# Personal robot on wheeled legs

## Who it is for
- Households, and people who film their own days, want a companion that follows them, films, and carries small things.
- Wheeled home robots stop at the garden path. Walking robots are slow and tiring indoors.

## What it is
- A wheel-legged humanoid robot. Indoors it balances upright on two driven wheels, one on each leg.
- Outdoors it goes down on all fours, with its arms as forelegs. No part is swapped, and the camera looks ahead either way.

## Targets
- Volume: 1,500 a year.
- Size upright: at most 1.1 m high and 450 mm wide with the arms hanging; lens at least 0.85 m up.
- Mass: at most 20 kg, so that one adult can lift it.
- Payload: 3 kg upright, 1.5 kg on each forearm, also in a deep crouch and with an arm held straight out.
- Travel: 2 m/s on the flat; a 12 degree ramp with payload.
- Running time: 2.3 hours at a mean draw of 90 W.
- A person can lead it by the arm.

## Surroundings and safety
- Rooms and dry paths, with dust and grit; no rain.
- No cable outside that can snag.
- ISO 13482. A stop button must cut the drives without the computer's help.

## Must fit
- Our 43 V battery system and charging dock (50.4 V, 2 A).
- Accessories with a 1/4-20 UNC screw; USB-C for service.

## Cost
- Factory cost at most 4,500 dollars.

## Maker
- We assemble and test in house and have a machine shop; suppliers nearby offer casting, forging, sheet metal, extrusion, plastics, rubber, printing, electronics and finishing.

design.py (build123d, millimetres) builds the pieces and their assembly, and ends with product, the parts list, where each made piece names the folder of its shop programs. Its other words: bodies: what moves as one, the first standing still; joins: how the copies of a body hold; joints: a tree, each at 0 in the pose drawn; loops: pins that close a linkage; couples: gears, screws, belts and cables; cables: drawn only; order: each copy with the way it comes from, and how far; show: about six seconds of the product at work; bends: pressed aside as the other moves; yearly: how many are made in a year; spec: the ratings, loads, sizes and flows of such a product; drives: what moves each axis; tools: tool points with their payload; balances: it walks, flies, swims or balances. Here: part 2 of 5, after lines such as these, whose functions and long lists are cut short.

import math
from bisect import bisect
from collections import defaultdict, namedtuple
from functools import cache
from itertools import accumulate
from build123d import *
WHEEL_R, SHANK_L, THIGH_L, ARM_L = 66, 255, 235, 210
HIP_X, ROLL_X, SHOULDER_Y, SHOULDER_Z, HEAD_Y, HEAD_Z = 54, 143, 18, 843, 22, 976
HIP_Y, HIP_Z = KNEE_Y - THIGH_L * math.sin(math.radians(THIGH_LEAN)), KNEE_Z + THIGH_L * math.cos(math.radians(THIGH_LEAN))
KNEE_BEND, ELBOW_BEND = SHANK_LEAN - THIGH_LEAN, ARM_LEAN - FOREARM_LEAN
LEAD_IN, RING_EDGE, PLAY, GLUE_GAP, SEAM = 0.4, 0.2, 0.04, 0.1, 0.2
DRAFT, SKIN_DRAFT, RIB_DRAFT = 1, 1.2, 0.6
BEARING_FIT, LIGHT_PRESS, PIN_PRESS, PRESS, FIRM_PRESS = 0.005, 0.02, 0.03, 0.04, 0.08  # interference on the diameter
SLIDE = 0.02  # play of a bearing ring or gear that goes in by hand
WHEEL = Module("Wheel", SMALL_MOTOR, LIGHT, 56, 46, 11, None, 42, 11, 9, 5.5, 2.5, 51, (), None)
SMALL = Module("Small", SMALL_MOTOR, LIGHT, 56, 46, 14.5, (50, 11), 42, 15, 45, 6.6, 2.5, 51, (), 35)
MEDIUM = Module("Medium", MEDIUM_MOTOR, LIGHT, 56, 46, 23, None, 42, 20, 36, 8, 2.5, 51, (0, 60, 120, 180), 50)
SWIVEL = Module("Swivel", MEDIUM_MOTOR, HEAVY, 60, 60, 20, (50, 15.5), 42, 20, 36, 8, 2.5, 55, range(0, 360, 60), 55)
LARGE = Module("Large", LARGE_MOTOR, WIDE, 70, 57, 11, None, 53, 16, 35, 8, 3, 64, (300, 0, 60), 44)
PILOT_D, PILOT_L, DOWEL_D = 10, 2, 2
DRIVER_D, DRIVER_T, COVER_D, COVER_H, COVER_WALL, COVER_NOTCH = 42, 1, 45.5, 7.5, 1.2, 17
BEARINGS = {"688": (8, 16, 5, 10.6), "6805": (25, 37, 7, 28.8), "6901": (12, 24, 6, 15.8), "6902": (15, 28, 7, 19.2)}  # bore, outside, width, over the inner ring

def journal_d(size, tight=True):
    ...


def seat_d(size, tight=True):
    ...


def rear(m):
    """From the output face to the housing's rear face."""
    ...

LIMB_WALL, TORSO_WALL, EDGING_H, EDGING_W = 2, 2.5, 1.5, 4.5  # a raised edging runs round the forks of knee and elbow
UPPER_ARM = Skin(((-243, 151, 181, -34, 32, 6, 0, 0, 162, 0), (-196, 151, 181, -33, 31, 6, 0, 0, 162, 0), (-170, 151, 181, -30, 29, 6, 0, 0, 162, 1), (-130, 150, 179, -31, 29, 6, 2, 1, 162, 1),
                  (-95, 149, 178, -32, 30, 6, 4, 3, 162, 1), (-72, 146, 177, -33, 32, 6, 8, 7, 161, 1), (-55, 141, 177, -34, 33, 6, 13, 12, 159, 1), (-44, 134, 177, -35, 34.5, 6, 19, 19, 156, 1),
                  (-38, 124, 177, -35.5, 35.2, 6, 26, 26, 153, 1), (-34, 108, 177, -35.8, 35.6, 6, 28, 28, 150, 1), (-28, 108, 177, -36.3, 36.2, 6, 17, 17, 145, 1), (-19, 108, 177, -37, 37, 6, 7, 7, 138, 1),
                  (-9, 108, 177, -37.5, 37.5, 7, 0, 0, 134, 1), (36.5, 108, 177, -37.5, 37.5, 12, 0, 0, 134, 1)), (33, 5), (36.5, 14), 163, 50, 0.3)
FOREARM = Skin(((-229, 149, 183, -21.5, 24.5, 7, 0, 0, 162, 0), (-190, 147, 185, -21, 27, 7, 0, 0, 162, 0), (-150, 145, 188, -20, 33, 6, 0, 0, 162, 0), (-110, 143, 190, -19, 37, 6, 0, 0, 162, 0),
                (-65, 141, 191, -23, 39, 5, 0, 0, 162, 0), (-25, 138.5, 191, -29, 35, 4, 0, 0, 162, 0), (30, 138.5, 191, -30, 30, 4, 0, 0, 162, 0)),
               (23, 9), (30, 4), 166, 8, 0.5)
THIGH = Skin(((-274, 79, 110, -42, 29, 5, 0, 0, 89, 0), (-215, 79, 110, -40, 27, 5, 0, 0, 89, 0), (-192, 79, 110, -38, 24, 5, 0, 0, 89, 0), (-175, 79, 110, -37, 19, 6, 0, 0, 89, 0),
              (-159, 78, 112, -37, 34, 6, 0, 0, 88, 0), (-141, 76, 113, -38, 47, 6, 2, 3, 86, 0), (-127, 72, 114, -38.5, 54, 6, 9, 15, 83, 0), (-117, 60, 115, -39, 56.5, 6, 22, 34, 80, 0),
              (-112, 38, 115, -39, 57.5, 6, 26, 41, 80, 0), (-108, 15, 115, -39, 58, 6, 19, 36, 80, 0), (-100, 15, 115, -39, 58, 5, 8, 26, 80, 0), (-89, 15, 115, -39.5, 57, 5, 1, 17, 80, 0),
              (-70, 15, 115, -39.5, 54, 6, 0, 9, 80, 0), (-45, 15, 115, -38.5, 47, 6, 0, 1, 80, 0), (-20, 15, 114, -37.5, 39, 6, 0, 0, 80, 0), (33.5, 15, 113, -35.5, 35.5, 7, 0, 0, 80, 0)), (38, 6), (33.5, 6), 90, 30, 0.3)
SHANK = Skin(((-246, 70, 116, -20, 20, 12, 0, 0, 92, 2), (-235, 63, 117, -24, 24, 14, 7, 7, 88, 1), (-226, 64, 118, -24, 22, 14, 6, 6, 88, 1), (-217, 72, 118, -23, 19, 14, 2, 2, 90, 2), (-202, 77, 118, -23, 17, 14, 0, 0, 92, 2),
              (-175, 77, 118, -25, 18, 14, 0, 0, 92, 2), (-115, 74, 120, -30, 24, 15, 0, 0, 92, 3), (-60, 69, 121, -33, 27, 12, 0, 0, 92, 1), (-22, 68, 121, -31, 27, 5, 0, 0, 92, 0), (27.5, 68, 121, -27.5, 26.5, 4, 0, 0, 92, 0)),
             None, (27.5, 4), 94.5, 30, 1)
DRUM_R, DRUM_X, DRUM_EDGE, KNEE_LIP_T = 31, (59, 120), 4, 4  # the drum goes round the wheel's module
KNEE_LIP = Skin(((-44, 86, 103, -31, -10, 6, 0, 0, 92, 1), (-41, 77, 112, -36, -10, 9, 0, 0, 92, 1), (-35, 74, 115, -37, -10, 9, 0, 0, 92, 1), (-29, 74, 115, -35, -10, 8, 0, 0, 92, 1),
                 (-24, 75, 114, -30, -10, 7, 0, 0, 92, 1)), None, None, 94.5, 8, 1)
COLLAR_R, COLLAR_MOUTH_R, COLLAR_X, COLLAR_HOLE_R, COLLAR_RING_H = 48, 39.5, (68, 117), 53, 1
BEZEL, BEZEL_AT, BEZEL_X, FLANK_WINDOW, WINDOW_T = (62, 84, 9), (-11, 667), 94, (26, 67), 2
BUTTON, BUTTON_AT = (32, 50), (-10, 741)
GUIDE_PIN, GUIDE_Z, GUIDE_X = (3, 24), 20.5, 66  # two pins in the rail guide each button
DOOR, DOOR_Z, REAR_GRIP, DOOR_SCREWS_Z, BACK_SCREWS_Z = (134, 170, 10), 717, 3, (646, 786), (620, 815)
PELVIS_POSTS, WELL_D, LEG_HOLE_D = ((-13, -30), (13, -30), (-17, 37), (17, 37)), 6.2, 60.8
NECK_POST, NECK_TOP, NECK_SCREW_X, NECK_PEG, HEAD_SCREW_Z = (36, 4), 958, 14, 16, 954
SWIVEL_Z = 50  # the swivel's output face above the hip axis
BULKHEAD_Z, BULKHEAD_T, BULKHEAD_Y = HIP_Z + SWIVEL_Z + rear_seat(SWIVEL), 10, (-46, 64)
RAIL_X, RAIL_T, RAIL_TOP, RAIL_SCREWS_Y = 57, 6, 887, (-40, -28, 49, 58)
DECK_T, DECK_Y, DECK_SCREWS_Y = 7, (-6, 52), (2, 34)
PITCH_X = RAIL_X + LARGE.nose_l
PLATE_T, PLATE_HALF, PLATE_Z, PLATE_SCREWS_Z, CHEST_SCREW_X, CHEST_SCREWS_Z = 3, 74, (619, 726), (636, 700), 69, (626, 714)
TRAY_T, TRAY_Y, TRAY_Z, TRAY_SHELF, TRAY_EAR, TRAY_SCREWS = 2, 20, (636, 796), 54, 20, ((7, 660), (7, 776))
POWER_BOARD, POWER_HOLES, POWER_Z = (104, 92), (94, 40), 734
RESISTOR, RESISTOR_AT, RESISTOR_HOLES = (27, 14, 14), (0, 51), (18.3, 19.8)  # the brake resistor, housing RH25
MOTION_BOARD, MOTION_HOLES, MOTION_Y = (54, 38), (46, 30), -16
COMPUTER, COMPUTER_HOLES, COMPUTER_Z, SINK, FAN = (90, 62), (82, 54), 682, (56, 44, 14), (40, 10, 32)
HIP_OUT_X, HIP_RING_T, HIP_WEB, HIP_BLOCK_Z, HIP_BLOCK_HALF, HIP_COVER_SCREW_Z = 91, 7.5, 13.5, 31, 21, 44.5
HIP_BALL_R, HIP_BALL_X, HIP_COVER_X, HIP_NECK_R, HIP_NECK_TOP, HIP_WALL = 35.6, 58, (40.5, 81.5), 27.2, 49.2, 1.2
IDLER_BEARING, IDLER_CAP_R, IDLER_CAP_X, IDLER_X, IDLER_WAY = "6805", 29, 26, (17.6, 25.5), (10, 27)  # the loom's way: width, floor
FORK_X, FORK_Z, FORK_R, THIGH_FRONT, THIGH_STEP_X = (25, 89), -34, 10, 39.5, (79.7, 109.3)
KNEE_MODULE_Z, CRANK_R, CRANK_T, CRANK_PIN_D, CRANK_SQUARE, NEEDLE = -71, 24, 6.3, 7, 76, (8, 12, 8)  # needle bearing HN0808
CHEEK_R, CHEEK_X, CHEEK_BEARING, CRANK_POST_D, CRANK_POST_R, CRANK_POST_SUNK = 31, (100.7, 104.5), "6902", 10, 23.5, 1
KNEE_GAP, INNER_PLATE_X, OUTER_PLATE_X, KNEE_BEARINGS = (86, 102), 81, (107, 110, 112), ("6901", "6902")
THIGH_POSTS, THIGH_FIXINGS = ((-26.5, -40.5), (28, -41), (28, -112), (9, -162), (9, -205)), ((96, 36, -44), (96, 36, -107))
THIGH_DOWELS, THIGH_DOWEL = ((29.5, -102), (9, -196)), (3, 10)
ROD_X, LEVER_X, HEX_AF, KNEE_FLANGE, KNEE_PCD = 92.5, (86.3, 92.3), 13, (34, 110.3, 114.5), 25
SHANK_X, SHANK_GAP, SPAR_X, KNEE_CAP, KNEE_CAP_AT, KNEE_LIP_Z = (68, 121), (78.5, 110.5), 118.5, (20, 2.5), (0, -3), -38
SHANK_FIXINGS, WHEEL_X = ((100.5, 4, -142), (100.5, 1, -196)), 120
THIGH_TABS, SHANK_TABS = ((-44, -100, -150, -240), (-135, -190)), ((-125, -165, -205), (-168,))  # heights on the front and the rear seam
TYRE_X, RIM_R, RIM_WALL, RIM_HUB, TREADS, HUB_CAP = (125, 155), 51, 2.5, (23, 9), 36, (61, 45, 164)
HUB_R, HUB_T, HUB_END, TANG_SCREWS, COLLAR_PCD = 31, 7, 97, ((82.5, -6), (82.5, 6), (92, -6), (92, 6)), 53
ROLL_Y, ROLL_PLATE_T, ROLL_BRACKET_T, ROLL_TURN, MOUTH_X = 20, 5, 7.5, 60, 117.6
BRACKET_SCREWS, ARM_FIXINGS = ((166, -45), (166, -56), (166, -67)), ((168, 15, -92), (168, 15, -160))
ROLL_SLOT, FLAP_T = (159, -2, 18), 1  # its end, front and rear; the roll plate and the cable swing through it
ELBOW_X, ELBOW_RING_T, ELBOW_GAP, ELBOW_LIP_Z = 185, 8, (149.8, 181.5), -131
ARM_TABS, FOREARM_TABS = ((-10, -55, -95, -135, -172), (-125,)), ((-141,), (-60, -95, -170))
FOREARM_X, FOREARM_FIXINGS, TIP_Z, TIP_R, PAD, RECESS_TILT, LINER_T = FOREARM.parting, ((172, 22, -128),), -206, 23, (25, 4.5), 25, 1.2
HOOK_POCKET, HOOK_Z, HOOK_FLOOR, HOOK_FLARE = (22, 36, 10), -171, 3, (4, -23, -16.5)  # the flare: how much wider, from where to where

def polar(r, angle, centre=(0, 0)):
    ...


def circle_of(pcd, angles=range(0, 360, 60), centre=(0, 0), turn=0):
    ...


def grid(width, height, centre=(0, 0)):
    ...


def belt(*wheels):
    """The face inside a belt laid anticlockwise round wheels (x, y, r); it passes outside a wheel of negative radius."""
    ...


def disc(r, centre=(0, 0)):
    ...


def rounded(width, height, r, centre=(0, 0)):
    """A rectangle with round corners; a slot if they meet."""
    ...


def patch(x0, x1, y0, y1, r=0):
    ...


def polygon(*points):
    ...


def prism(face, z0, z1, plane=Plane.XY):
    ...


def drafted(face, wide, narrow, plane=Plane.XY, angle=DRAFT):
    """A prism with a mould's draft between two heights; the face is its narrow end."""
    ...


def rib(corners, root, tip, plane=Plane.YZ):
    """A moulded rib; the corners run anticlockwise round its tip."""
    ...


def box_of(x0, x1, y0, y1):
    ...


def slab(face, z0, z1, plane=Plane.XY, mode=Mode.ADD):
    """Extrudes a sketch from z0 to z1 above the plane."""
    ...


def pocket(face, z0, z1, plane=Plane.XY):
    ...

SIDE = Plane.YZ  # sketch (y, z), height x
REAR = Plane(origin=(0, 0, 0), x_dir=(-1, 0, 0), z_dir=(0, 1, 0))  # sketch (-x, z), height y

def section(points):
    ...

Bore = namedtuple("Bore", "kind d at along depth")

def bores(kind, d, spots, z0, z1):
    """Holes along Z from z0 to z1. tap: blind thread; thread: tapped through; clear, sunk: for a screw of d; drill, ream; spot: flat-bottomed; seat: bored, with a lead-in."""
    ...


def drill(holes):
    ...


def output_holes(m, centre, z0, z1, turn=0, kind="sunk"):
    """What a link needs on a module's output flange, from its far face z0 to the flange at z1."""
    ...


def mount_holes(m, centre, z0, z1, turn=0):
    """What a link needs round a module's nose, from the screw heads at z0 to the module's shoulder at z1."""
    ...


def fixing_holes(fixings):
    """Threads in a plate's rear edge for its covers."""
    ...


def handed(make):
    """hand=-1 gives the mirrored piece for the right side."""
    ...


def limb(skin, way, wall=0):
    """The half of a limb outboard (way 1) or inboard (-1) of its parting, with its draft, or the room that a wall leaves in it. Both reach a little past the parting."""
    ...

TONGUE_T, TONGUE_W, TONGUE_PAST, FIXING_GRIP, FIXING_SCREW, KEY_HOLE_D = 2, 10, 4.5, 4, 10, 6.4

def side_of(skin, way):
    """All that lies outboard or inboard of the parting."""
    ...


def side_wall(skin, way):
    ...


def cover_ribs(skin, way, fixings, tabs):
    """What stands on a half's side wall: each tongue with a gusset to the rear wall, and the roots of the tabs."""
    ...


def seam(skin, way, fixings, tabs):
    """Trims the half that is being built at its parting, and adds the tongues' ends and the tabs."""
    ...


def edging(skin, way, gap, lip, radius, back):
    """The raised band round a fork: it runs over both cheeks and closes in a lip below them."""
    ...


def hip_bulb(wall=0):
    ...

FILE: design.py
def hip_cover_outline():
    """The bulb is open toward both cheeks of the thigh, and into the pelvis."""
    (inner, outer), cap, top = (x - HIP_X for x in HIP_COVER_X), IDLER_CAP_R + 1, HIP_NECK_TOP - 0.4
    return rib([(outer, -40), (outer, top), (-32, top), (-32, cap), (inner + 0.4, cap), (inner + 0.4, -40)], 0, 38, Plane.XZ)


def hip_loom_way():
    return prism(patch(-7, 7, 39.5, 60, 3), -40, -15, SIDE)  # inside the pelvis


@handed
def make_hip_cover():
    """The front half of the left hip and the rear half of the right one."""
    side = HIP_BLOCK_HALF
    with BuildPart() as cover:
        add(hip_bulb())
        add(hip_bulb(HIP_WALL) - drafted(disc(4.2, (0, HIP_COVER_SCREW_Z)), -40, -side, REAR), mode=Mode.SUBTRACT)
        add(hip_cover_outline(), mode=Mode.INTERSECT)
        add([hip_loom_way(), drafted(disc(KEY_HOLE_D / 2, (0, HIP_COVER_SCREW_Z)), -35, -side - 2, REAR)], mode=Mode.SUBTRACT)
        drill([Bore("clear", 3, (0, -side, HIP_COVER_SCREW_Z), (0, -1, 0), 2)])
    return cover.part


IDLER_FACE, IDLER_RIM = HIP_OUT_X - rear(MEDIUM), 1.5


def idler_cap_profile():
    """Its rim centres it on the module's housing."""
    bore, shoulder, hollow, rim = journal_d(IDLER_BEARING, False), BEARINGS[IDLER_BEARING][3], COVER_D / 2 + 0.35, (MEDIUM.od + SLIDE) / 2
    floor, end = IDLER_FACE - COVER_H - 0.3, IDLER_X[1] - BEARINGS[IDLER_BEARING][2]
    return [(hollow, IDLER_FACE, 0.3), (rim, IDLER_FACE), (rim, IDLER_FACE + IDLER_RIM, 0.2), (IDLER_CAP_R, IDLER_FACE + IDLER_RIM), (IDLER_CAP_R, IDLER_CAP_X), (shoulder / 2 - 0.4, IDLER_CAP_X),
            (shoulder / 2 - 0.4, IDLER_X[1]), (bore / 2, IDLER_X[1]), (bore / 2, end, LEAD_IN), (bore / 2 - 4.5, end), (bore / 2 - 4.5, floor), (hollow, floor)]


def idler_cap_holes():
    return bores("sunk", MEDIUM.screw, circle_of(MEDIUM.mount_pcd, MEDIUM.rear_holes), IDLER_CAP_X, IDLER_FACE)


def idler_cap_walls():
    """The knee's loom comes down between them to the hip's axis, and swings below them with the thigh."""
    half = IDLER_WAY[0] / 2
    wall = belt((half + 9, 6, 9), (40, -5.5, 0), (40, 40, 0), (half, 40, 0))
    return [wall, wall.mirror(Plane.YZ)]


@cache
def make_idler_cap():
    with BuildPart() as cap:
        revolve(section(idler_cap_profile()), Axis.Z)
        pocket(disc(IDLER_CAP_R + 1) - idler_cap_walls(), IDLER_WAY[1], HIP_OUT_X)
        drill(idler_cap_holes())
    return cap.part


# ---- Thigh frame
KNEE_MODULE, KNEE = (0, KNEE_MODULE_Z), (0, -THIGH_L)
IDLER_SCREWS, IDLER_SCREW_X = circle_of(LARGE.mount_pcd, LARGE.rear_holes, KNEE_MODULE, 90), IDLER_X[0] + 4


def idler_plate_holes():
    """The plate floats on its screws, which are tightened once its bearing has centred it on the hip."""
    outside, width = seat_d(IDLER_BEARING), BEARINGS[IDLER_BEARING][2]
    return [*bores("spot", 6.5, IDLER_SCREWS, IDLER_X[0], IDLER_SCREW_X), *bores("drill", 3.8, IDLER_SCREWS, IDLER_SCREW_X, KNEE_GAP[0] - rear(LARGE)), *bores("seat", outside, [(0, 0)], IDLER_X[1], IDLER_X[1] - width)]


@cache
def make_idler_plate():
    x, y = IDLER_SCREWS[0]
    with BuildPart() as plate:
        slab(belt((0, 0, 27), (-x, y, 4.5), (x, y, 4.5)), *IDLER_X)
        for spot in IDLER_SCREWS:
            slab(disc(4.5, spot), IDLER_X[1], KNEE_GAP[0] - rear(LARGE))
        pocket(disc(BEARINGS[IDLER_BEARING][1] / 2 - 2), *IDLER_X)
        drill(idler_plate_holes())
    return plate.part


def thigh_inner_holes():
    outside, width = seat_d(KNEE_BEARINGS[0]), BEARINGS[KNEE_BEARINGS[0]][2]
    ring = KNEE_GAP[0] - LARGE.nose_l
    return [*mount_holes(LARGE, KNEE_MODULE, ring + 5, ring, 90), *bores("sunk", 4, THIGH_POSTS[3:], INNER_PLATE_X, KNEE_GAP[0]), *bores("sunk", 4, THIGH_POSTS[:3], ring, KNEE_GAP[0]),
            *bores("ream", THIGH_DOWEL[0], THIGH_DOWELS[:1], KNEE_GAP[0], ring), *bores("ream", THIGH_DOWEL[0], THIGH_DOWELS[1:], KNEE_GAP[0], INNER_PLATE_X),
            *bores("seat", outside, [KNEE], KNEE_GAP[0] - 1 - width, KNEE_GAP[0] - 1)]


@handed
def make_thigh_inner_plate():
    (front, back, middle, *_), ring, r = THIGH_POSTS, KNEE_GAP[0] - LARGE.nose_l, LARGE.od / 2
    _, outside, width, _ = BEARINGS[KNEE_BEARINGS[0]]
    with BuildPart() as plate:
        slab(belt((*KNEE, 16), (45, -175, -30), (*middle, 6), (*KNEE_MODULE, r), (*back, 6), (*front, 5.5), (*KNEE_MODULE, r)), ring, KNEE_GAP[0])
        pocket(patch(-50, 50, -260, middle[1] - 7) - disc(16, KNEE), ring, INNER_PLATE_X)
        pocket(disc(17, KNEE), ring, KNEE_GAP[0] - 1 - width)
        pocket(disc(r + 0.6, KNEE_MODULE), ring + 5, KNEE_GAP[0])
        pocket(disc(outside / 2 - 2, KNEE), ring, KNEE_GAP[0])
        pocket(belt((-4, -133, 8), (-2, -213, 4.5)), ring, KNEE_GAP[0])
        drill(thigh_inner_holes())
    return plate.part


HIP_HUB_R, HIP_HUB_X, HIP_SCREW_X, CHEEK_ROOM_X = 30, HIP_OUT_X + 1, HIP_OUT_X + 8, CHEEK_X[1] + 0.5


def thigh_outer_holes():
    (_, top, raised), screws, width = OUTER_PLATE_X, circle_of(MEDIUM.out.pcd), BEARINGS[KNEE_BEARINGS[1]][2]
    return [*bores("spot", 7.6, screws, top, HIP_SCREW_X), *bores("clear", 4, screws, HIP_SCREW_X, HIP_OUT_X), *output_holes(MEDIUM, (0, 0), top, HIP_OUT_X)[6:],
            *bores("tap", 4, THIGH_POSTS, KNEE_GAP[0], KNEE_GAP[0] + 12.5), *bores("ream", THIGH_DOWEL[0], THIGH_DOWELS, KNEE_GAP[0], top),
            *bores("seat", seat_d(KNEE_BEARINGS[1], False), [KNEE], top, top - width), *bores("seat", seat_d(CHEEK_BEARING), [KNEE_MODULE], raised, CHEEK_ROOM_X), *fixing_holes(THIGH_FIXINGS)]


@handed
def make_thigh_outer_plate():
    (front, back, middle, low, lowest), (thin, top, raised), (upper, lower) = THIGH_POSTS, OUTER_PLATE_X, THIGH_FIXINGS
    outline = belt((*KNEE, 18), (46, -176, -30), (lower[1] - 4, middle[1] - 1, 4), (upper[1] - 4, back[1] + 1, 4), (0, 0, 20), (*front, 5.5), (-22, -150, 5))
    room = disc(CHEEK_R + 0.7, KNEE_MODULE)
    with BuildPart() as plate:
        slab(outline, KNEE_GAP[1], raised)
        pocket(patch(-50, 50, -260, 30) - disc(CHEEK_R + 9, KNEE_MODULE), top, raised)
        pocket(patch(-50, 50, -260, -128) - disc(18, KNEE), thin, top)
        slab(outline & disc(HIP_HUB_R), HIP_HUB_X, KNEE_GAP[1])
        slab(disc(HIP_HUB_R), HIP_HUB_X, HIP_HUB_X + 2)  # closes the cheek toward the hip
        slab(disc(MEDIUM.out.bore / 2 + 2.5), HIP_OUT_X, HIP_HUB_X)
        for post in (disc(4.8, front), disc(4.8, low), belt((*lowest, 4.8), (*THIGH_DOWELS[1], 4)), patch(23, upper[1], upper[2] - 5, back[1] + 5, 4), patch(23, lower[1], middle[1] - 5, THIGH_DOWELS[0][1] + 4, 4)):
            slab(post, *KNEE_GAP)
        pocket(room, KNEE_GAP[0], CHEEK_ROOM_X)
        pocket(disc(BEARINGS[KNEE_BEARINGS[1]][1] / 2 - 2, KNEE), KNEE_GAP[1], top)
        drill(thigh_outer_holes())
    return plate.part


# ---- Knee linkage
ROD_L = THIGH_L + KNEE_MODULE_Z
# The cranks stand square to the rod at a bend of CRANK_SQUARE, 14 degrees from dead centre when the leg is straight and 21 when it is folded.
# The crank runs between the module's output bearing and a ball bearing in the outer plate. The driver limits the torque to 40 N m and the rod's force to 2.6 kN,
# of which the two bearings take 1.15 and 1.45 kN (static ratings 2.7 and 2.25). That leaves 22 N m at the full fold, where the robot with its payload needs 20.
CRANK_TURN = KNEE_BEND - CRANK_SQUARE - 90
CRANK_PIN, POST_HOLES = (0, -CRANK_R), circle_of(2 * CRANK_POST_R, (30, 90, 150))
CRANK_POSTS = POST_HOLES[1:]  # in the two holes that the rod doesn't sweep; the third serves in the other leg
CRANK_POST_H = CHEEK_X[0] + CRANK_POST_SUNK - KNEE_GAP[0]


def crank_holes():
    return [*output_holes(LARGE, (0, 0), CRANK_T, 0), *bores("ream", CRANK_PIN_D, [CRANK_PIN, *POST_HOLES], CRANK_T, 0)]


@cache
def make_crank():
    eyes, hub = [(*spot, CRANK_POST_D / 2 + 2) for spot in POST_HOLES], (0, 0, LARGE.out.pcd / 2 + 6)
    with BuildPart() as crank:
        slab(belt((*CRANK_PIN, 8), hub, *eyes, hub), 0, CRANK_T)
        drill(crank_holes())
    return crank.part


def crank_post_profile():
    """Pressed into the crank up to its shoulder; its other end centres the cheek."""
    r, shank = (CRANK_POST_D - PLAY) / 2, (CRANK_PIN_D + PIN_PRESS) / 2
    return [(0, CRANK_POST_H), (r, CRANK_POST_H, 0.3), (r, CRANK_T), (shank, CRANK_T), (shank, 0.3, LEAD_IN), (0, 0.3)]


def crank_post_holes():
    return bores("tap", 4, [(0, 0)], CRANK_POST_H, CRANK_POST_H - 10.5)


@cache
def make_crank_post():
    with BuildPart() as post:
        revolve(section(crank_post_profile()), Axis.Z)
        drill(crank_post_holes())
    return post.part


def crank_cheek_profile():
    (x0, x1), r, (_, _, width, shoulder) = CHEEK_X, journal_d(CHEEK_BEARING, False) / 2, BEARINGS[CHEEK_BEARING]
    return [(0, CHEEK_ROOM_X + width), (r, CHEEK_ROOM_X + width, LEAD_IN), (r, CHEEK_ROOM_X), (shoulder / 2 - 0.5, CHEEK_ROOM_X), (shoulder / 2 - 0.5, x1), (CHEEK_R, x1, 0.3), (CHEEK_R, x0), (0, x0)]


def crank_cheek_holes():
    (x0, x1), floor = CHEEK_X, CHEEK_X[0] + CRANK_POST_SUNK
    return [*bores("spot", CRANK_POST_D, POST_HOLES, x0, floor), *bores("sunk", 4, POST_HOLES, x1, floor), *bores("ream", NEEDLE[0], [CRANK_PIN], x1, x0)]


@cache
def make_crank_cheek():
    """The crank's outer web, with the journal for its second bearing."""
    with BuildPart() as cheek:
        revolve(section(crank_cheek_profile()), Axis.Z)
        drill(crank_cheek_holes())
    return cheek.part


def crank_pin_profile():
    """Its shoulder stops on the crank; the needles run on its middle, and its end slides into the cheek."""
    mid, end, shank, race = CHEEK_X[0] - KNEE_GAP[0], CHEEK_X[1] - KNEE_GAP[0], (CRANK_PIN_D + PIN_PRESS) / 2, NEEDLE[0] / 2
    return [(0, end), (race - SLIDE / 2, end, LEAD_IN), (race - SLIDE / 2, mid), (race, mid), (race, CRANK_T), (shank, CRANK_T), (shank, 0.3, LEAD_IN), (0, 0.3)]


@cache
def make_crank_pin():
    with BuildPart() as pin:
        revolve(section(crank_pin_profile()), Axis.Z)
    return pin.part


LEVER_T = LEVER_X[1] - LEVER_X[0]


def lever_holes():
    return bores("ream", CRANK_PIN_D, [CRANK_PIN], LEVER_T, 0)


@cache
def make_knee_lever():
    with BuildPart() as lever:
        slab(belt((0, 0, 11.5), (*CRANK_PIN, 8)), 0, LEVER_T)
        pocket(polygon(*circle_of(HEX_AF / math.cos(math.radians(30)))), 0, LEVER_T)
        drill(lever_holes())
    return lever.part


def rod_holes():
    return bores("ream", NEEDLE[1], [(0, 0), (0, -ROD_L)], NEEDLE[2], 0)


@cache
def make_knee_rod():
    """Bowed at its lower end, to pass the knee shaft when the leg is folded."""
    eye = NEEDLE[1] / 2 + 2.5
    with BuildPart() as rod:
        slab(belt((0, -ROD_L, eye), (7, 21 - ROD_L, -8.5), (0, 62 - ROD_L, 4), (14, -20, -10), (0, 0, eye), (-15, -20, -10), (12, 24 - ROD_L, 24.5)), 0, NEEDLE[2])
        drill(rod_holes())
    return rod.part


def rod_pin_profile():
    """The needles run on its larger diameter; its shoulder stops on the lever."""
    head, shank, race = ROD_X + NEEDLE[2] + 0.2 - LEVER_X[0], (CRANK_PIN_D + PIN_PRESS) / 2, NEEDLE[0] / 2
    return [(0, head + 1), (5.5, head + 1, 0.3), (5.5, head), (race, head), (race, LEVER_T), (shank, LEVER_T), (shank, 0, LEAD_IN), (0, 0)]


@cache
def make_rod_pin():
    with BuildPart() as pin:
        revolve(section(rod_pin_profile()), Axis.Z)
    return pin.part


KNEE_SCREWS = circle_of(KNEE_PCD)


def knee_shaft_profile():
    (d, x0, x1), shoulder, end = KNEE_FLANGE, BEARINGS[KNEE_BEARINGS[1]][3] / 2 - 0.5, SHANK_X[0] + KNEE_CAP[1]
    inner, outer = journal_d(KNEE_BEARINGS[0], False) / 2, journal_d(KNEE_BEARINGS[1]) / 2
    return [(0, SPAR_X), (6 - PLAY / 2, SPAR_X, LEAD_IN), (6 - PLAY / 2, x1), (d / 2, x1, 0.3), (d / 2, x0, 0.3), (shoulder, x0), (shoulder, OUTER_PLATE_X[1]), (outer, OUTER_PLATE_X[1]),
            (outer, LEVER_X[0], 1), (inner, LEVER_X[0]), (inner, end, 1), (0, end)]


def knee_shaft_holes():
    end = SHANK_X[0] + KNEE_CAP[1]
    return [*bores("thread", 4, KNEE_SCREWS, KNEE_FLANGE[2], KNEE_FLANGE[1]), *bores("tap", 4, [(0, 0)], SPAR_X, SPAR_X - 9), *bores("tap", 4, [(0, 0)], end, end + 9)]


KNEE_HEXAGON = circle_of((HEX_AF - PLAY) / math.cos(math.radians(30)))
KNEE_SHAFT_TURN = CRANK_TURN - KNEE_BEND  # of its hexagon, against the shank


@cache
def make_knee_shaft():
    with BuildPart() as shaft:
        revolve(section(knee_shaft_profile()), Axis.Z)
        pocket(disc(12) - polygon(*KNEE_HEXAGON), *LEVER_X)
        drill(knee_shaft_holes())
    return shaft.part


def lever_spacer_profile():
    """Between the inner bearing's inner ring and the lever; its collar centres it in the plate until the shaft is in."""
    bore, outside, _, shoulder = BEARINGS[KNEE_BEARINGS[0]]
    collar, low = outside / 2 - 2.2, KNEE_GAP[0] - 1
    return [(bore / 2 + 0.1, LEVER_X[0]), (collar, LEVER_X[0]), (collar, low + 0.3), (shoulder / 2, low + 0.3), (shoulder / 2, low), (bore / 2 + 0.1, low)]


@cache
def make_lever_spacer():
    with BuildPart() as spacer:
        revolve(section(lever_spacer_profile()), Axis.Z)
    return spacer.part


def knee_cap_profile():
    return [(0, KNEE_CAP[1]), (KNEE_CAP[0] / 2, KNEE_CAP[1], LEAD_IN), (KNEE_CAP[0] / 2, 0), (0, 0)]


def knee_cap_holes():
    return bores("sunk", 4, [(0, -KNEE_CAP_AT[1])], KNEE_CAP[1], 0)


@cache
def make_knee_cap():
    with BuildPart() as cap:
        revolve(section(knee_cap_profile()), Axis.Z)
        drill(knee_cap_holes())
    return cap.part


def fork_window():
    return patch(-FORK_X[1], -FORK_X[0], FORK_Z, 60, FORK_R)

@cache
def thigh_cover(way):
    step = belt((*KNEE, 36), (45, -240, 20), (45, -192, 20), (4, -215, 33))  # both sides step in round the knee
    with BuildPart() as cover:
        add(limb(THIGH, way))
        add(limb(THIGH, way, LIMB_WALL).cut(*cover_ribs(THIGH, way, THIGH_FIXINGS, THIGH_TABS)), mode=Mode.SUBTRACT)
        if way > 0:
            pocket(step, THIGH_STEP_X[1], 120, SIDE)
            pocket(disc(18.4, KNEE), 100, 120, SIDE)
        else:
            pocket(step, 70, THIGH_STEP_X[0], SIDE)
            pocket(disc(23, KNEE), 70, 85, SIDE)  # the cable passes round the bearing here
            pocket(fork_window(), -70, 70, REAR)
            pocket(patch(-70, 70, FORK_Z + FORK_R, 60), FORK_X[1] - 1, THIGH.parting + 3, SIDE)
        seam(THIGH, way, THIGH_FIXINGS, THIGH_TABS)
    return cover.part


@handed
def make_thigh_inner_cover():
    return thigh_cover(-1)


@handed
def make_thigh_outer_cover():
    return thigh_cover(1)


# ---- Shank and wheel
AXLE, WHEEL_RING_T, SHANK_RIB_X, SHANK_HUB_X = (0, -SHANK_L), 5, 92, KNEE_GAP[0] - 1 - BEARINGS[KNEE_BEARINGS[0]][2]


def shank_spar_holes():
    ring, screws = WHEEL_X - WHEEL.nose_l, circle_of(KNEE_PCD, turn=KNEE_SHAFT_TURN)
    return [*bores("sunk", 4, screws, SPAR_X, KNEE_FLANGE[2]), *bores("ream", 12, [(0, 0)], SPAR_X, KNEE_FLANGE[2]), *mount_holes(WHEEL, AXLE, ring + WHEEL_RING_T, ring), *fixing_holes(SHANK_FIXINGS)]


@handed
def make_shank_spar():
    """A blade in the outer cheek, recessed for the knee shaft's flange; from below the fork a deep rib runs down its front."""
    ring, r, (upper, lower), blade = WHEEL_X - WHEEL.nose_l, WHEEL.od / 2, SHANK_FIXINGS, SHANK_GAP[1] + 0.5
    outline = belt((0, 0, 22), (-20, -52, 5), (-19.5, -225.5, -6.5), (*AXLE, r), (lower[1] + 16, -212, -16), (lower[1], -180, 0), (upper[1], -150, 0), (upper[1], -115, 0), (10, -55, 0))
    web = polygon((-40, -36), (-30, -40), (-8, -69), (-8, -150), (-40, -150))
    with BuildPart() as spar:
        slab(outline, SHANK_RIB_X, SPAR_X)
        pocket(patch(-40, 40, -300, 30) - belt((-3, 0, 21), (-5, -55, 10), (3, -55, 8)), 115, SPAR_X)
        pocket(patch(-40, 40, -300, -112), ring + WHEEL_RING_T, SPAR_X)
        pocket(patch(-40, 40, -90, 30) + patch(-8, 40, -104, -70, 4) - web, SHANK_RIB_X, blade)
        pocket(patch(-40, 40, -300, 30) - web, SHANK_RIB_X, upper[0] - 4)
        pocket(patch(-40, 40, -300, 30) - web - [patch(-40, 40, z - 8, z + 5) for _, _, z in SHANK_FIXINGS], SHANK_RIB_X, 101)
        pocket(disc(KNEE_FLANGE[0] / 2 + 0.2), blade, KNEE_FLANGE[2])
        pocket(patch(-40, 40, -300, r - SHANK_L + 6), SHANK_RIB_X, ring)
        drill(shank_spar_holes())
    return spar.part


def knee_gaps(way):
    """What the thigh sweeps between the shank's cheeks; the lower part takes its bulge when the leg is folded."""
    start, cheek = SHANK.parting - way * 2, SHANK_GAP[way > 0]
    gap = drafted(belt((-5.5, 0, 40.7), (48, -92, 26.7), (70, 50, 8), (-50, 50, 8)), start, cheek, SIDE)
    return [gap.fillet(8, gap.faces().sort_by(Axis.X)[-(way > 0)].edges()), drafted(belt((42, -74, 28.7), (53, -106, 39.7)), start, cheek + way * 4, SIDE)]


def drum(way, wall=0):
    end, r = DRUM_X[way > 0] - way * wall, DRUM_R - wall - abs(DRUM_X[way > 0] - SHANK.parting) * math.tan(math.radians(DRAFT))
    cone = drafted(disc(r, AXLE), SHANK.parting - way * (1.5 + wall / 2), end, SIDE)
    return cone.fillet(DRUM_EDGE - wall, cone.faces().sort_by(Axis.X)[-(way > 0)].edges())


def shank_body(way, wall=0):
    return limb(SHANK, way, wall) + drum(way, wall)


def knee_floor(way):
    """Two ribs of the inner half close the knee's gap, and reach across to the spar; the wheel's cable is laid between them."""
    front = [(-18, -52.2), (-27.5, -39.9), (-28.6, -40.8), (-19.1, -53.1)]
    rear = [(12.4, -91.5), (-10.5, -61.9), (-11.6, -62.8), (11, -92), (10.5, -109), (13.8, -122), (15.1, -121.6), (11.9, -108.8)]
    return [rib(corners, side_wall(SHANK, way), SHANK_GAP[1] - 0.3) for corners in (front, rear)]


@cache
def shank_cover(way):
    cap_r, seat = KNEE_CAP[0] / 2 + SEAM, SHANK_X[0] + KNEE_CAP[1]
    pads = [*knee_floor(way), drafted(disc(cap_r + 1.6, KNEE_CAP_AT), 60, seat + 1.5, SIDE)] if way < 0 else []
    with BuildPart() as cover:
        add([shank_body(way), edging(SHANK, way, SHANK_GAP, KNEE_LIP_Z, 12, 12), limb(KNEE_LIP, way)])
        add((shank_body(way, LIMB_WALL) + Pos(0, KNEE_LIP_T, 0) * limb(KNEE_LIP, way)).cut(*cover_ribs(SHANK, way, SHANK_FIXINGS, SHANK_TABS), *pads), mode=Mode.SUBTRACT)
        add(knee_gaps(way), mode=Mode.SUBTRACT)
        seam(SHANK, way, SHANK_FIXINGS, SHANK_TABS)
        if way > 0:
            pocket(disc(cap_r, KNEE_CAP_AT), SPAR_X - 1, 130, SIDE)
            pocket(disc(RIM_HUB[0] + 0.6, AXLE), 112, 130, SIDE)
        else:
            add([*[floor & side_of(SHANK, 1) for floor in knee_floor(way)], drafted(disc(7.6), seat + 1, SHANK_HUB_X, SIDE)])
            add(drafted(disc(6.15), 60, SHANK_HUB_X, SIDE), mode=Mode.SUBTRACT)
            pocket(disc(cap_r, KNEE_CAP_AT), 60, seat, SIDE)
    return cover.part


@handed
def make_shank_inner_cover():
    return shank_cover(-1)


@handed
def make_shank_outer_cover():
    return shank_cover(1)


RIM_END, RIM_GROOVE = TYRE_X[1] - 2, (138, 141, 1)  # the groove takes the hub cap's catches


def rim_profile():
    (hub, thick), bore, (g0, g1, deep) = RIM_HUB, RIM_R - RIM_WALL, RIM_GROOVE
    return [(bore, RIM_END, 0.8), (RIM_R, RIM_END, 0.8), (RIM_R, TYRE_X[0] + 2), (RIM_R + 2, TYRE_X[0] + 2), (RIM_R + 2, TYRE_X[0], 0.3), (hub, TYRE_X[0]), (hub, WHEEL_X, LEAD_IN), (0, WHEEL_X),
            (0, WHEEL_X + thick), (bore, WHEEL_X + thick), (bore, g0), (bore + deep, g0), (bore + deep, g1), (bore, g1)]


def rim_holes():
    return output_holes(WHEEL, (0, 0), WHEEL_X + RIM_HUB[1], WHEEL_X)


@cache
def make_rim():
    with BuildPart() as rim:
        revolve(section(rim_profile()), Axis.Z)
        drill(rim_holes())
    return rim.part


TREAD_GROOVES, TREAD_DEPTH = (-5.5, 0, 5.5), 1.6


def tyre_section(bore=RIM_R):
    """About the tyre's middle plane; bore=0 fills it."""
    half = (TYRE_X[1] - TYRE_X[0]) / 2
    with BuildSketch(Plane.XZ) as sketch:
        with BuildLine():
            Polyline((WHEEL_R - 8, -half), *([(bore + 2, -half), (bore + 2, 2 - half), (bore, 2 - half)] if bore else [(0, -half)]), (bore, half - 2), (HUB_CAP[0], half - 2))
            crown = ThreePointArc((WHEEL_R - 1.2, half - 6), (WHEEL_R, 0), (WHEEL_R - 1.2, 6 - half))
            TangentArc(crown @ 0, (HUB_CAP[0], half - 2), tangent=-(crown % 0))
            TangentArc(crown @ 1, (WHEEL_R - 8, -half), tangent=crown % 1)
        make_face()
        with Locations(*[(WHEEL_R, z) for z in TREAD_GROOVES]):
            Rectangle(2 * TREAD_DEPTH, 1.4, mode=Mode.SUBTRACT)
    return sketch.sketch


@cache
def tyre_body(bore):
    with BuildPart() as tyre:
        revolve(tyre_section(bore), Axis.Z)
        for z, turn in ((7.5, 0), (-13.5, 180 / TREADS)):  # shoulder sipes
            with BuildSketch(Plane.XY.offset(z)):
                with PolarLocations(WHEEL_R, TREADS, turn + 90 / TREADS):
                    Trapezoid(3.2, 7, 80, rotation=90)
            extrude(amount=6, mode=Mode.SUBTRACT)
    return tyre.part


def make_tyre():
    return tyre_body(RIM_R)


CATCH_W, CATCH_T, CATCH_BACK = 16, 1.6, 60  # width, thickness, and the angle of the barb's back


@cache
def make_hub_cap():
    (r, flat, face), bore, (g0, g1, deep) = HUB_CAP, RIM_R - RIM_WALL - SEAM, RIM_GROOVE
    catch = [(bore - CATCH_T - 0.3, face - 3), (bore + 1.2, face - 4.5), (bore + 1.1, RIM_END), (bore, RIM_END), (bore, g1), (bore + 0.8, g1 - 0.8 / math.tan(math.radians(CATCH_BACK))),
             (bore + 0.8, g1 - 1.2), (bore - 0.2, g0 - 0.3), (bore - CATCH_T, g0 - 0.3)]
    with BuildPart() as cap:
        revolve(section([(0, face), (flat, face), (r, RIM_END + 1.6), (r, RIM_END), (r - 2, RIM_END), (r - 2, RIM_END + 0.5), (flat - 0.6, face - LIMB_WALL), (0, face - LIMB_WALL)]), Axis.Z)
        fillet(cap.edges().filter_by(GeomType.CIRCLE).group_by(Axis.Z)[-1], 5)
        finger = Solid.revolve(section(catch).rotate(Axis.Z, -20), 40, Axis.Z) & rib(box_of(0, r, -CATCH_W / 2, CATCH_W / 2), face, g0 - 1, Plane.XY)
        add([finger.rotate(Axis.Z, angle) for angle in range(0, 360, 90)])  # four catches with a lead-in and a sloping back: the cap pulls off by hand to free the wheel's screws
    return cap.part


# ---- Shoulder
TANG_Y = ROLL_Y - SMALL.nose_l
COLLAR_SCREWS = circle_of(COLLAR_PCD, (180, 60, 300))


def shoulder_hub_holes():
    top = PITCH_X + HUB_T
    screws, pilot, dowel = (holes := output_holes(LARGE, (0, 0), top, PITCH_X, 90))[:6], bores("spot", PILOT_D, [(0, 0)], PITCH_X, PITCH_X + 3), holes[7:]
    return [*screws, *pilot, *dowel, *bores("thread", 3, COLLAR_SCREWS, top, PITCH_X), *[Bore("thread", 4, (TANG_Y, z, x), (-1, 0, 0), TANG_Y + 8) for x, z in TANG_SCREWS]]


@handed
def make_shoulder_hub():
    with BuildPart() as hub:
        slab(disc(HUB_R), PITCH_X, PITCH_X + HUB_T)
        slab(patch(-8, TANG_Y, -11, 11, 1), PITCH_X + HUB_T, HUB_END)
        drill(shoulder_hub_holes())
    return hub.part


COLLAR_FLOOR, COLLAR_BORE, COLLAR_RIBS = (22, 34), (COLLAR_MOUTH_R - 1.2, 110), (40, 135, 180, 225, 270, 320)  # the arm's plug passes between the ribs


def collar_key_way():
    return prism(patch(-TANG_SCREWS[-1][0] - 4.2, 4.2 - TANG_SCREWS[0][0], -10.2, 10.2, 4.2), 36.5, 60, REAR)  # to the arm's screws


@handed
def make_collar():
    (x0, x1), floor, (inner, outer), (bore, step) = COLLAR_X, PITCH_X + HUB_T, COLLAR_FLOOR, COLLAR_BORE
    spoke = polygon((floor, outer - 2), (floor + 3, outer - 2), (floor + 3, outer), (step, bore - 0.3), (step, bore + 1.5), (x0 + 16, COLLAR_R - 1), (floor, COLLAR_R - 1))
    web = Solid.extrude(spoke.moved(Pos(0, 0, -2)), (0, 0, 4)) & rib(box_of(20, 60, -0.7, 0.7), x1, floor)
    with BuildPart() as collar:
        with BuildSketch(Plane.XY):
            with BuildLine():
                Spline((x0 + 16, COLLAR_R), (102, COLLAR_MOUTH_R + 3.6), (x1, COLLAR_MOUTH_R), tangents=((1, -0.3), (1, -0.17)))
                Polyline((x1, COLLAR_MOUTH_R), (x1, bore), (step, bore - 0.1), (step, bore + 0.9), (102, COLLAR_MOUTH_R + 1.6), (x0 + 15.5, COLLAR_R - 2), (x0, COLLAR_R - 1.8), (x0, COLLAR_R + 0.2), (x0 + 16, COLLAR_R))
            make_face()
        revolve(axis=Axis.X)
        slab(disc(outer) - disc(inner), floor, floor + 3, SIDE)
        add([web.rotate(Axis.X, angle) for angle in COLLAR_RIBS])
        drill([Bore("clear", 3, (floor, *spot), (1, 0, 0), 3) for spot in COLLAR_SCREWS])
        add(collar_key_way(), mode=Mode.SUBTRACT)
    return collar.part


def roll_plate_holes():
    """Roll plate and bracket lie across the roll axis: X inward, Y up, Z to the rear."""
    top = TANG_Y + ROLL_PLATE_T
    return [*mount_holes(SMALL, (-ROLL_X, 0), top, TANG_Y), *bores("clear", 4, [(-x, z) for x, z in TANG_SCREWS], top, TANG_Y)]


@cache
def make_roll_plate():
    root, neck = -(PITCH_X + HUB_T + 1), 32 - ROLL_X
    with BuildPart() as plate:
        slab(belt((-ROLL_X, 0, SMALL.od / 2), (neck, -22, -8), (root - 3, -11, 3), (root - 3, 11, 3), (neck, 22, -8)), TANG_Y, TANG_Y + ROLL_PLATE_T)
        drill(roll_plate_holes())
    return plate.part


def roll_bracket_holes():
    top = ROLL_Y + ROLL_BRACKET_T
    return [*output_holes(SMALL, (-ROLL_X, 0), top, ROLL_Y), *bores("sunk", 4, [(-x, z) for x, z in BRACKET_SCREWS], top, ROLL_Y)]


@handed
def make_roll_bracket():
    (x, high), _, (_, low) = BRACKET_SCREWS
    with BuildPart() as bracket:
        slab(belt((-ROLL_X, 0, 19), (-x + 4, -8, 10), (-x, low, 6), (-x + 4, high - 8, 6), (28 - x, high + 6, -14)), ROLL_Y, ROLL_Y + ROLL_BRACKET_T)
        pocket(disc(18, (28 - x, high + 6)), ROLL_Y + ROLL_BRACKET_T - 1.8, ROLL_Y + ROLL_BRACKET_T)  # for the cover's corner
        pocket(patch(-ROLL_X - 20, 20 - ROLL_X, 17.2, 30), ROLL_Y, ROLL_Y + ROLL_BRACKET_T)  # lets the inner cover slide on
        drill(roll_bracket_holes())
    return bracket.part


# ---- Upper arm
ELBOW = (0, -ARM_L)


def arm_spar_holes():
    ring = ELBOW_X - SMALL.nose_l
    return [*mount_holes(SMALL, ELBOW, ring + ELBOW_RING_T, ring), *[Bore("tap", 4, (ROLL_Y, z, x), (-1, 0, 0), 10) for x, z in BRACKET_SCREWS], *fixing_holes(ARM_FIXINGS)]


@handed
def make_arm_spar():
    """A channel, whose full depth runs into the elbow's ring."""
    ring, r, half, inner, outer = ELBOW_X - SMALL.nose_l, SMALL.od / 2, ARM_FIXINGS[0][1], 161, 174
    with BuildPart() as spar:
        slab(belt((ROLL_Y - 3, -35, 3), (3 - half, -35, 3), (-half - 16, -170, -16), (*ELBOW, r), (half + 16, -170, -16), (half, -84, 0), (ROLL_Y, -74, 0)), inner, ring + ELBOW_RING_T)
        pocket(patch(-40, 40, -166, 0), outer, 180)
        pocket(patch(-40, 40, -250, r - ARM_L + 1), inner, ring)
        pocket(patch(-11.5, 6, -168, -42, 6), inner, outer - 2.5)
        drill(arm_spar_holes())
    return spar.part


def roll_slot(less=0):
    end, front, back = ROLL_SLOT
    return rib(box_of(front + less, back - less, 20, 50), MOUTH_X - 15, end - less)


@cache
def arm_cover(way):
    with BuildPart() as cover:
        add(limb(UPPER_ARM, way))
        add(limb(UPPER_ARM, way, LIMB_WALL).cut(*cover_ribs(UPPER_ARM, way, ARM_FIXINGS, ARM_TABS)), mode=Mode.SUBTRACT)
        if way > 0:
            pocket(disc(SMALL.od / 2 + 0.5, ELBOW), UPPER_ARM.parting + 1, 190, SIDE)
        else:
            pocket(disc(SMALL.od / 2 + 1, ELBOW), 140, UPPER_ARM.parting - 1, SIDE)
            pocket(patch(90, MOUTH_X, -60, 60), -60, 60)
            add(roll_slot(), mode=Mode.SUBTRACT)
        seam(UPPER_ARM, way, ARM_FIXINGS, ARM_TABS)
    return cover.part


@handed
def make_arm_inner_cover():
    return arm_cover(-1)


@handed
def make_arm_outer_cover():
    return arm_cover(1)


def flap_slit():
    middle = TANG_Y + ROLL_PLATE_T / 2
    return prism(patch(MOUTH_X - 1, ROLL_SLOT[0] - 1.5, middle - 0.5, middle + 0.5), 20, 50)


@handed
def make_slot_flap():
    """Two rubber lips close the roll slot flush with the cover; the roll plate parts them."""
    with BuildPart() as flap:
        add(limb(UPPER_ARM, -1) & roll_slot(GLUE_GAP))
        add([limb(UPPER_ARM, -1, FLAP_T), flap_slit()], mode=Mode.SUBTRACT)
        pocket(patch(90, MOUTH_X, -60, 60), 0, 60)
    return flap.part


# ---- Forearm
TIP, FOOT_R, FOOT_X, FOREARM_PLATE_T, FOREARM_RIB_X = (1.5, TIP_Z), TIP_R - PAD[1], (FOREARM_X - PAD[0] / 2, FOREARM_X + PAD[0] / 2), 3.8, 168
CHEEK_SCREW, CHEEK_SCREW_X, TIP_SCREW_X = polar(19.5, 15), FOREARM.rows[-1][2] - 0.3, FOREARM.rows[0][1] + 0.4


def forearm_spar_holes():
    top = ELBOW_X + FOREARM_PLATE_T
    return [*output_holes(SMALL, (0, 0), top, ELBOW_X), *bores("thread", 2.5, [CHEEK_SCREW], top, ELBOW_X), *bores("tap", 2.5, [TIP], FOOT_X[0], FOOT_X[0] + 8), *fixing_holes(FOREARM_FIXINGS)]


@handed
def make_forearm_spar():
    """A blade in the outer cheek, a rib behind the elbow's recess, and a foot that takes the pad's load and the hook's."""
    (x, back, z), top, hook = FOREARM_FIXINGS[0], ELBOW_X + FOREARM_PLATE_T, HOOK_Z - HOOK_POCKET[1] / 2 - LIMB_WALL - 1.1
    outline = belt((0, 0, 23.5), (-2, -104, 5), (3, -135, 4), (-1.5, -152, -7), (-1.5, hook + 7, -7), (5, hook - 6, 0), (17, hook - 6, 0), (back - 6, z - 30, 6), (back, z + 14, 0), (24, -48, 6))
    web = polygon((26, -33), (-11, -113), (-11, -210), (40, -210), (40, -33))
    hollow = (disc(FOOT_R - 3, TIP) & patch(-40, 40, -230, hook - 3)).face()
    hollow = hollow.fillet_2d(4, hollow.vertices().group_by(Axis.Y)[-1])
    with BuildPart() as spar:
        slab(outline, FOREARM_RIB_X, top)
        pocket(patch(-40, 40, -230, -62), 186.5, top)
        pocket(patch(-40, 40, -230, -112), 183, top)
        pocket(patch(-40, 40, -230, -146), FOOT_X[1], top)
        pocket(patch(-40, 40, -230, 30) - web, FOREARM_RIB_X, ELBOW_GAP[1] + LINER_T + 0.8)
        pocket(belt((17, -78, 4), (6, -110, 4), (14, -110, 4)), FOREARM_RIB_X, 180)
        pocket(disc(SMALL.nose / 2 + 1), FOREARM_RIB_X, ELBOW_X)
        slab(disc(FOOT_R, TIP) & patch(-40, 40, -230, hook), *FOOT_X)
        pocket(disc(3.5, (2.6, hook + 2.5)), *FOOT_X)  # frees the corner for the hook pocket
        pocket(hollow - disc(4, TIP), FOOT_X[0], FOOT_X[1] - 4)
        drill(forearm_spar_holes())
    return spar.part


def elbow_recess(more):
    """What the upper arm sweeps in the forearm, and the liner's room; it widens toward the front by the liner's draft."""
    (x0, x1), floor, r, lean = ELBOW_GAP, 35.5, 9, 1.4
    outline = belt((x0 + r, floor - r, r + more), (x0 + r - lean, -90, r + more), (x1 - r + lean, -90, r + more), (x1 - r, floor - r, r + more))
    return prism(outline, -150, 0, Plane.XY.rotated((-RECESS_TILT, 0, 0)))


def elbow_gap(way):
    """The fork; its rear edge is blunt."""
    outline = belt((0, 0, 35.6), (45, -18, 2), (45, 45, 2), (-50, 45, 2), (-50, -20, 2))
    return drafted(outline, FOREARM_X - way * 2, ELBOW_GAP[way > 0], SIDE)


def pad_arch(more=0):
    """The pad's two round ends, about the tip."""
    r = PAD[0] / 2
    return rounded(2 * (r + more), 60 + 2 * more, r + more, (0, -30))


def hook_mouth():
    outline, (flare, mouth, throat) = lambda more: rounded(*(size + 2 * more for size in HOOK_POCKET[:2]), HOOK_POCKET[2] + more, (-FOREARM_X, HOOK_Z)), HOOK_FLARE
    return Solid.make_loft([(REAR.offset(y) * outline(more)).outer_wire() for y, more in ((-40, flare), (mouth, flare), (throat, 0))], ruled=True)


def hook_walls(way):
    """Roof, back and floor of the pocket run across to the side wall."""
    (top, low), t = (HOOK_Z + side * (HOOK_POCKET[1] / 2 + 1.2) for side in (1, -1)), 1.6
    back = HOOK_FLOOR + 0.2
    return rib([(-40, low - t), (back + t, low - t), (back + t, top + t), (-40, top + t), (-40, top), (back, top), (back, low), (-40, low)], side_wall(FOREARM, way), FOREARM_X)


def forearm_openings(way):
    pad_window = prism(pad_arch(SEAM).moved(Pos(-FOREARM_X, TIP_Z)), -50, 50, REAR) - prism(disc(FOOT_R, TIP), 140, 190, SIDE)
    return [elbow_gap(way), elbow_recess(LINER_T + GLUE_GAP) - prism(disc(34), 100, 200, SIDE), hook_mouth(), pad_window]


@cache
def forearm_cover(way):
    boss = drafted(disc(3.5, CHEEK_SCREW), 200, ELBOW_X + FOREARM_PLATE_T, SIDE) if way > 0 else drafted(disc(3.6, TIP), 140, FOOT_X[0], SIDE)
    with BuildPart() as cover:
        add([limb(FOREARM, way), edging(FOREARM, way, ELBOW_GAP, ELBOW_LIP_Z, 19, 12)])
        add(limb(FOREARM, way, LIMB_WALL).cut(*cover_ribs(FOREARM, way, FOREARM_FIXINGS, FOREARM_TABS), hook_walls(way), boss), mode=Mode.SUBTRACT)
        add(forearm_openings(way), mode=Mode.SUBTRACT)
        if way > 0:
            drill([Bore("sunk", 2.5, (CHEEK_SCREW_X, *CHEEK_SCREW), (-1, 0, 0), 3), Bore("spot", 5.6, (CHEEK_SCREW_X, *CHEEK_SCREW), (1, 0, 0), 3)])
        else:
            pocket(disc(COVER_D / 2 + 0.5), ELBOW_X - rear(SMALL) - COVER_H - 0.3, ELBOW_GAP[0], SIDE)
            drill([Bore("sunk", 2.5, (TIP_SCREW_X, *TIP), (1, 0, 0), 6), Bore("spot", 5.6, (TIP_SCREW_X, *TIP), (-1, 0, 0), 3)])
        seam(FOREARM, way, FOREARM_FIXINGS, FOREARM_TABS)
    return cover.part


@handed
def make_forearm_inner_cover():
    return forearm_cover(-1)


@handed
def make_forearm_outer_cover():
    return forearm_cover(1)


LINER_EDGE, LINER_CLEAR_R, LINER_BACK = ((-25.8, -35), (-22.8, -65), (-19.6, -105), (-19.6, -140)), 34.5, (28.5, -24)  # along the forearm's front, round the elbow, and its rear corner


def liner_outline():
    """Its upper edge rises toward the rear, round the upper arm's end."""
    back, z = LINER_BACK
    top = [LINER_EDGE[0], (0, 0.1 - LINER_CLEAR_R), (back - 4, z - 0.1), LINER_BACK, (back, LINER_EDGE[-1][1]), LINER_EDGE[-1]]
    return prism(Face(Wire([Edge.make_spline([Vector(p) for p in LINER_EDGE]), *Wire.make_polygon(top, close=False).edges()])) - disc(LINER_CLEAR_R), 130, 200, SIDE)


@cache
def make_elbow_liner():
    with BuildPart() as liner:
        add(elbow_recess(LINER_T) - elbow_recess(0))
        add(liner_outline(), mode=Mode.INTERSECT)
    return liner.part


PAD_PROUD, PAD_CROWN = 1, 2.4


@cache
def make_tip_pad():
    """A crowned band round the foot. It stands proud at the tip, and runs out flush in its two round ends."""
    r, half = TIP_R - 0.1, PAD[0] / 2 + 0.5
    with BuildPart() as pad:
        with BuildSketch(Plane.YZ.shift_origin((0, -PAD_PROUD, 0))):
            with BuildLine():
                crown = Spline((r - PAD_CROWN, -half), (r - 0.5, -half * 0.6), (r, 0), (r - 0.5, half * 0.6), (r - PAD_CROWN, half))
                Polyline(crown @ 1, (0, half), (0, -half), crown @ 0)
            make_face()
        revolve(axis=Axis((0, -PAD_PROUD, 0), (0, 0, 1)))
        pocket(disc(FOOT_R), -half, half)
        slab(pad_arch(), -30, 30, Plane((0, 0, 0), x_dir=(0, 0, -1), z_dir=(1, 0, 0)), Mode.INTERSECT)
    return pad.part


# ---- Torso frame
SWIVELS = [(way * HIP_X, HIP_Y) for way in (1, -1)]
BULKHEAD_TOP, BULKHEAD_MID = BULKHEAD_Z + BULKHEAD_T, BULKHEAD_Z + BULKHEAD_T / 2
MOUNT_Y, USB_AT = BULKHEAD_Y[0] - 8, (20, BULKHEAD_Y[0] + 2)  # 1/4-20 UNC accessory thread, USB-C service socket
USB_SCREWS = [(USB_AT[0] + dx, USB_AT[1] + 1) for dx in (-8, 8)]
MOTION_SCREWS = grid(*MOTION_HOLES, (0, MOTION_Y))


RESISTOR_SCREWS = grid(*RESISTOR_HOLES, RESISTOR_AT)[::3]
SWIVEL_SCREWS = [spot for centre in SWIVELS for spot in circle_of(SWIVEL.mount_pcd, centre=centre, turn=90)]


def bulkhead_holes():
    return [*bores("thread", 3, [*PELVIS_POSTS, *MOTION_SCREWS, *RESISTOR_SCREWS], BULKHEAD_TOP, BULKHEAD_Z), *bores("tap", 2, USB_SCREWS, BULKHEAD_TOP, BULKHEAD_TOP - 6),
            *bores("clear", SWIVEL.screw, SWIVEL_SCREWS, BULKHEAD_TOP, BULKHEAD_Z), *bores("seat", SWIVEL.tail[0], SWIVELS, BULKHEAD_Z, BULKHEAD_TOP),
            Bore("tap", 6.35, (0, MOUNT_Y, BULKHEAD_MID), (0, 1, 0), 10), *[Bore("tap", 4, (way * RAIL_X, y, BULKHEAD_MID), (-way, 0, 0), 10) for way in (1, -1) for y in RAIL_SCREWS_Y]]


@cache
def make_bulkhead():
    (front, back), r = BULKHEAD_Y, SWIVEL.od / 2 + 1
    side = [(4, MOUNT_Y + 2, 2), (12, front - 4, -4), (RAIL_X - 3, front + 3, 3), (RAIL_X + 2, HIP_Y - r - 2, -2), (HIP_X, HIP_Y, r), (RAIL_X + 2, HIP_Y + r + 2, -2), (RAIL_X - 3, back - 3, 3)]
    with BuildPart() as bulkhead:
        slab(belt(*side, *[(-x, y, r) for x, y, r in side[::-1]]), BULKHEAD_Z, BULKHEAD_TOP)
        pocket(patch(-21, 21, 3, 27, 5), BULKHEAD_Z, BULKHEAD_TOP)  # way for the legs' looms
        pocket(patch(-14, 14, -24, -6, 4), BULKHEAD_Z, BULKHEAD_TOP)
        drill(bulkhead_holes())
    return bulkhead.part


SHOULDER, RAIL_FACE, RAIL_BACK = (SHOULDER_Y, SHOULDER_Z), RAIL_X + RAIL_T, BULKHEAD_Y[1] + 2
SENSOR_SCREWS = [(BEZEL_AT[0], BEZEL_AT[1] + dz) for dz in (-33, 33)]
SWITCH_SCREWS = [(BUTTON_AT[0], BUTTON_AT[1] + dz) for dz in (-13, 13)]
GUIDE_PINS = [(BUTTON_AT[0], BUTTON_AT[1] + way * GUIDE_Z) for way in (1, -1)]
ARM_CABLE, BUSH_D = (SHOULDER_Y + 37, SHOULDER_Z - 19), 8
RAIL_CABLES = [ARM_CABLE, BEZEL_AT, BUTTON_AT]

def rail_holes():
    middle = RAIL_X + RAIL_T / 2
    return [*mount_holes(LARGE, SHOULDER, RAIL_FACE, RAIL_X, 90), *bores("clear", 4, [(y, BULKHEAD_MID) for y in RAIL_SCREWS_Y], RAIL_FACE, RAIL_X),
            *bores("clear", 3, [*TRAY_SCREWS, *[(y, RAIL_TOP - DECK_T / 2) for y in DECK_SCREWS_Y]], RAIL_FACE, RAIL_X), *bores("thread", 3, SENSOR_SCREWS + SWITCH_SCREWS, RAIL_FACE, RAIL_X),
            *bores("drill", BUSH_D, RAIL_CABLES, RAIL_FACE, RAIL_X), *bores("ream", GUIDE_PIN[0], GUIDE_PINS, RAIL_FACE, RAIL_X),
            *[Bore("tap", 3, (BULKHEAD_Y[0], z, middle), (1, 0, 0), 7) for z in PLATE_SCREWS_Z],
            *[Bore("tap", 3, (RAIL_BACK, z, middle), (-1, 0, 0), 7) for z in DOOR_SCREWS_Z + BACK_SCREWS_Z]]


@handed
def make_rail():
    front, low, arch = BULKHEAD_Y[0], BULKHEAD_Z - 1, HIP_Z + SWIVEL_Z + rear(SWIVEL) + COVER_H + 1
    with BuildPart() as rail:
        slab(belt((front + 2, low + 2, 2), (HIP_Y - 34, low + 2, 2), (HIP_Y - 22, arch - 10, -10), (HIP_Y + 22, arch - 10, -10), (HIP_Y + 34, low + 2, 2), (RAIL_BACK - 2, low + 2, 2), (RAIL_BACK - 10, 835, 10),
                  (DECK_Y[1] - 12, RAIL_TOP - 4, 4), (DECK_Y[0] + 4, RAIL_TOP - 4, 4), (*SHOULDER, 40), (-38, 796, -20), (-38, 765, -20), (front + 10, 722, 10)), RAIL_X, RAIL_FACE)
        for window in (patch(16, 52, 641, 700, 6), patch(16, 52, 708, 796, 6), patch(-35, -20, 643, 716, 6), patch(-4, 9, 672, 714, 6)):
            pocket(window, RAIL_X, RAIL_FACE)
        pocket(patch(ARM_CABLE[0], RAIL_BACK + 5, ARM_CABLE[1] - 2, ARM_CABLE[1] + 2), RAIL_X, RAIL_FACE)  # the arm's loom is laid in from the edge
        drill(rail_holes())
    return rail.part


@cache
def make_cable_bush():
    r, tight = BUSH_D / 2, 0.15
    with BuildPart() as bush:
        revolve(section([(r - 1, -1, 0.3), (r + 1, -1), (r + 1, 0), (r + tight, 0), (r + tight, RAIL_T, 0.3), (r - 1, RAIL_T, 0.3)]), Axis.Z)
    return bush.part


DECK_Z, CARRIER_SCREWS = RAIL_TOP - DECK_T, ((-20, 22), (20, 22))


def deck_holes():
    z = RAIL_TOP - DECK_T / 2
    return [*bores("thread", 3, CARRIER_SCREWS, RAIL_TOP, DECK_Z), *[Bore("tap", 3, (way * RAIL_X, y, z), (-way, 0, 0), 8) for way in (1, -1) for y in DECK_SCREWS_Y],
            *[Bore("tap", 3, (way * NECK_SCREW_X, DECK_Y[1], z), (0, -1, 0), 10) for way in (1, -1)]]


@cache
def make_deck():
    with BuildPart() as deck:
        slab(patch(-RAIL_X, RAIL_X, *DECK_Y, 3), DECK_Z, RAIL_TOP)
        for window in (patch(-13, 13, 2, 37, 5), patch(27, 43, 2, 44, 5), patch(-43, -27, 2, 44, 5)):
            pocket(window, DECK_Z, RAIL_TOP)
        drill(deck_holes())
    return deck.part


COMPUTER_POSTS, POWER_POSTS = grid(*COMPUTER_HOLES, (0, COMPUTER_Z)), grid(*POWER_HOLES, (0, POWER_Z))
PLATE_SCREWS = [(way * (RAIL_X + RAIL_T / 2), z) for way in (1, -1) for z in PLATE_SCREWS_Z]
CHEST_SCREWS = [(way * CHEST_SCREW_X, z) for way in (1, -1) for z in CHEST_SCREWS_Z]
STANDOFF_D, STANDOFF_L = 4.2, 8
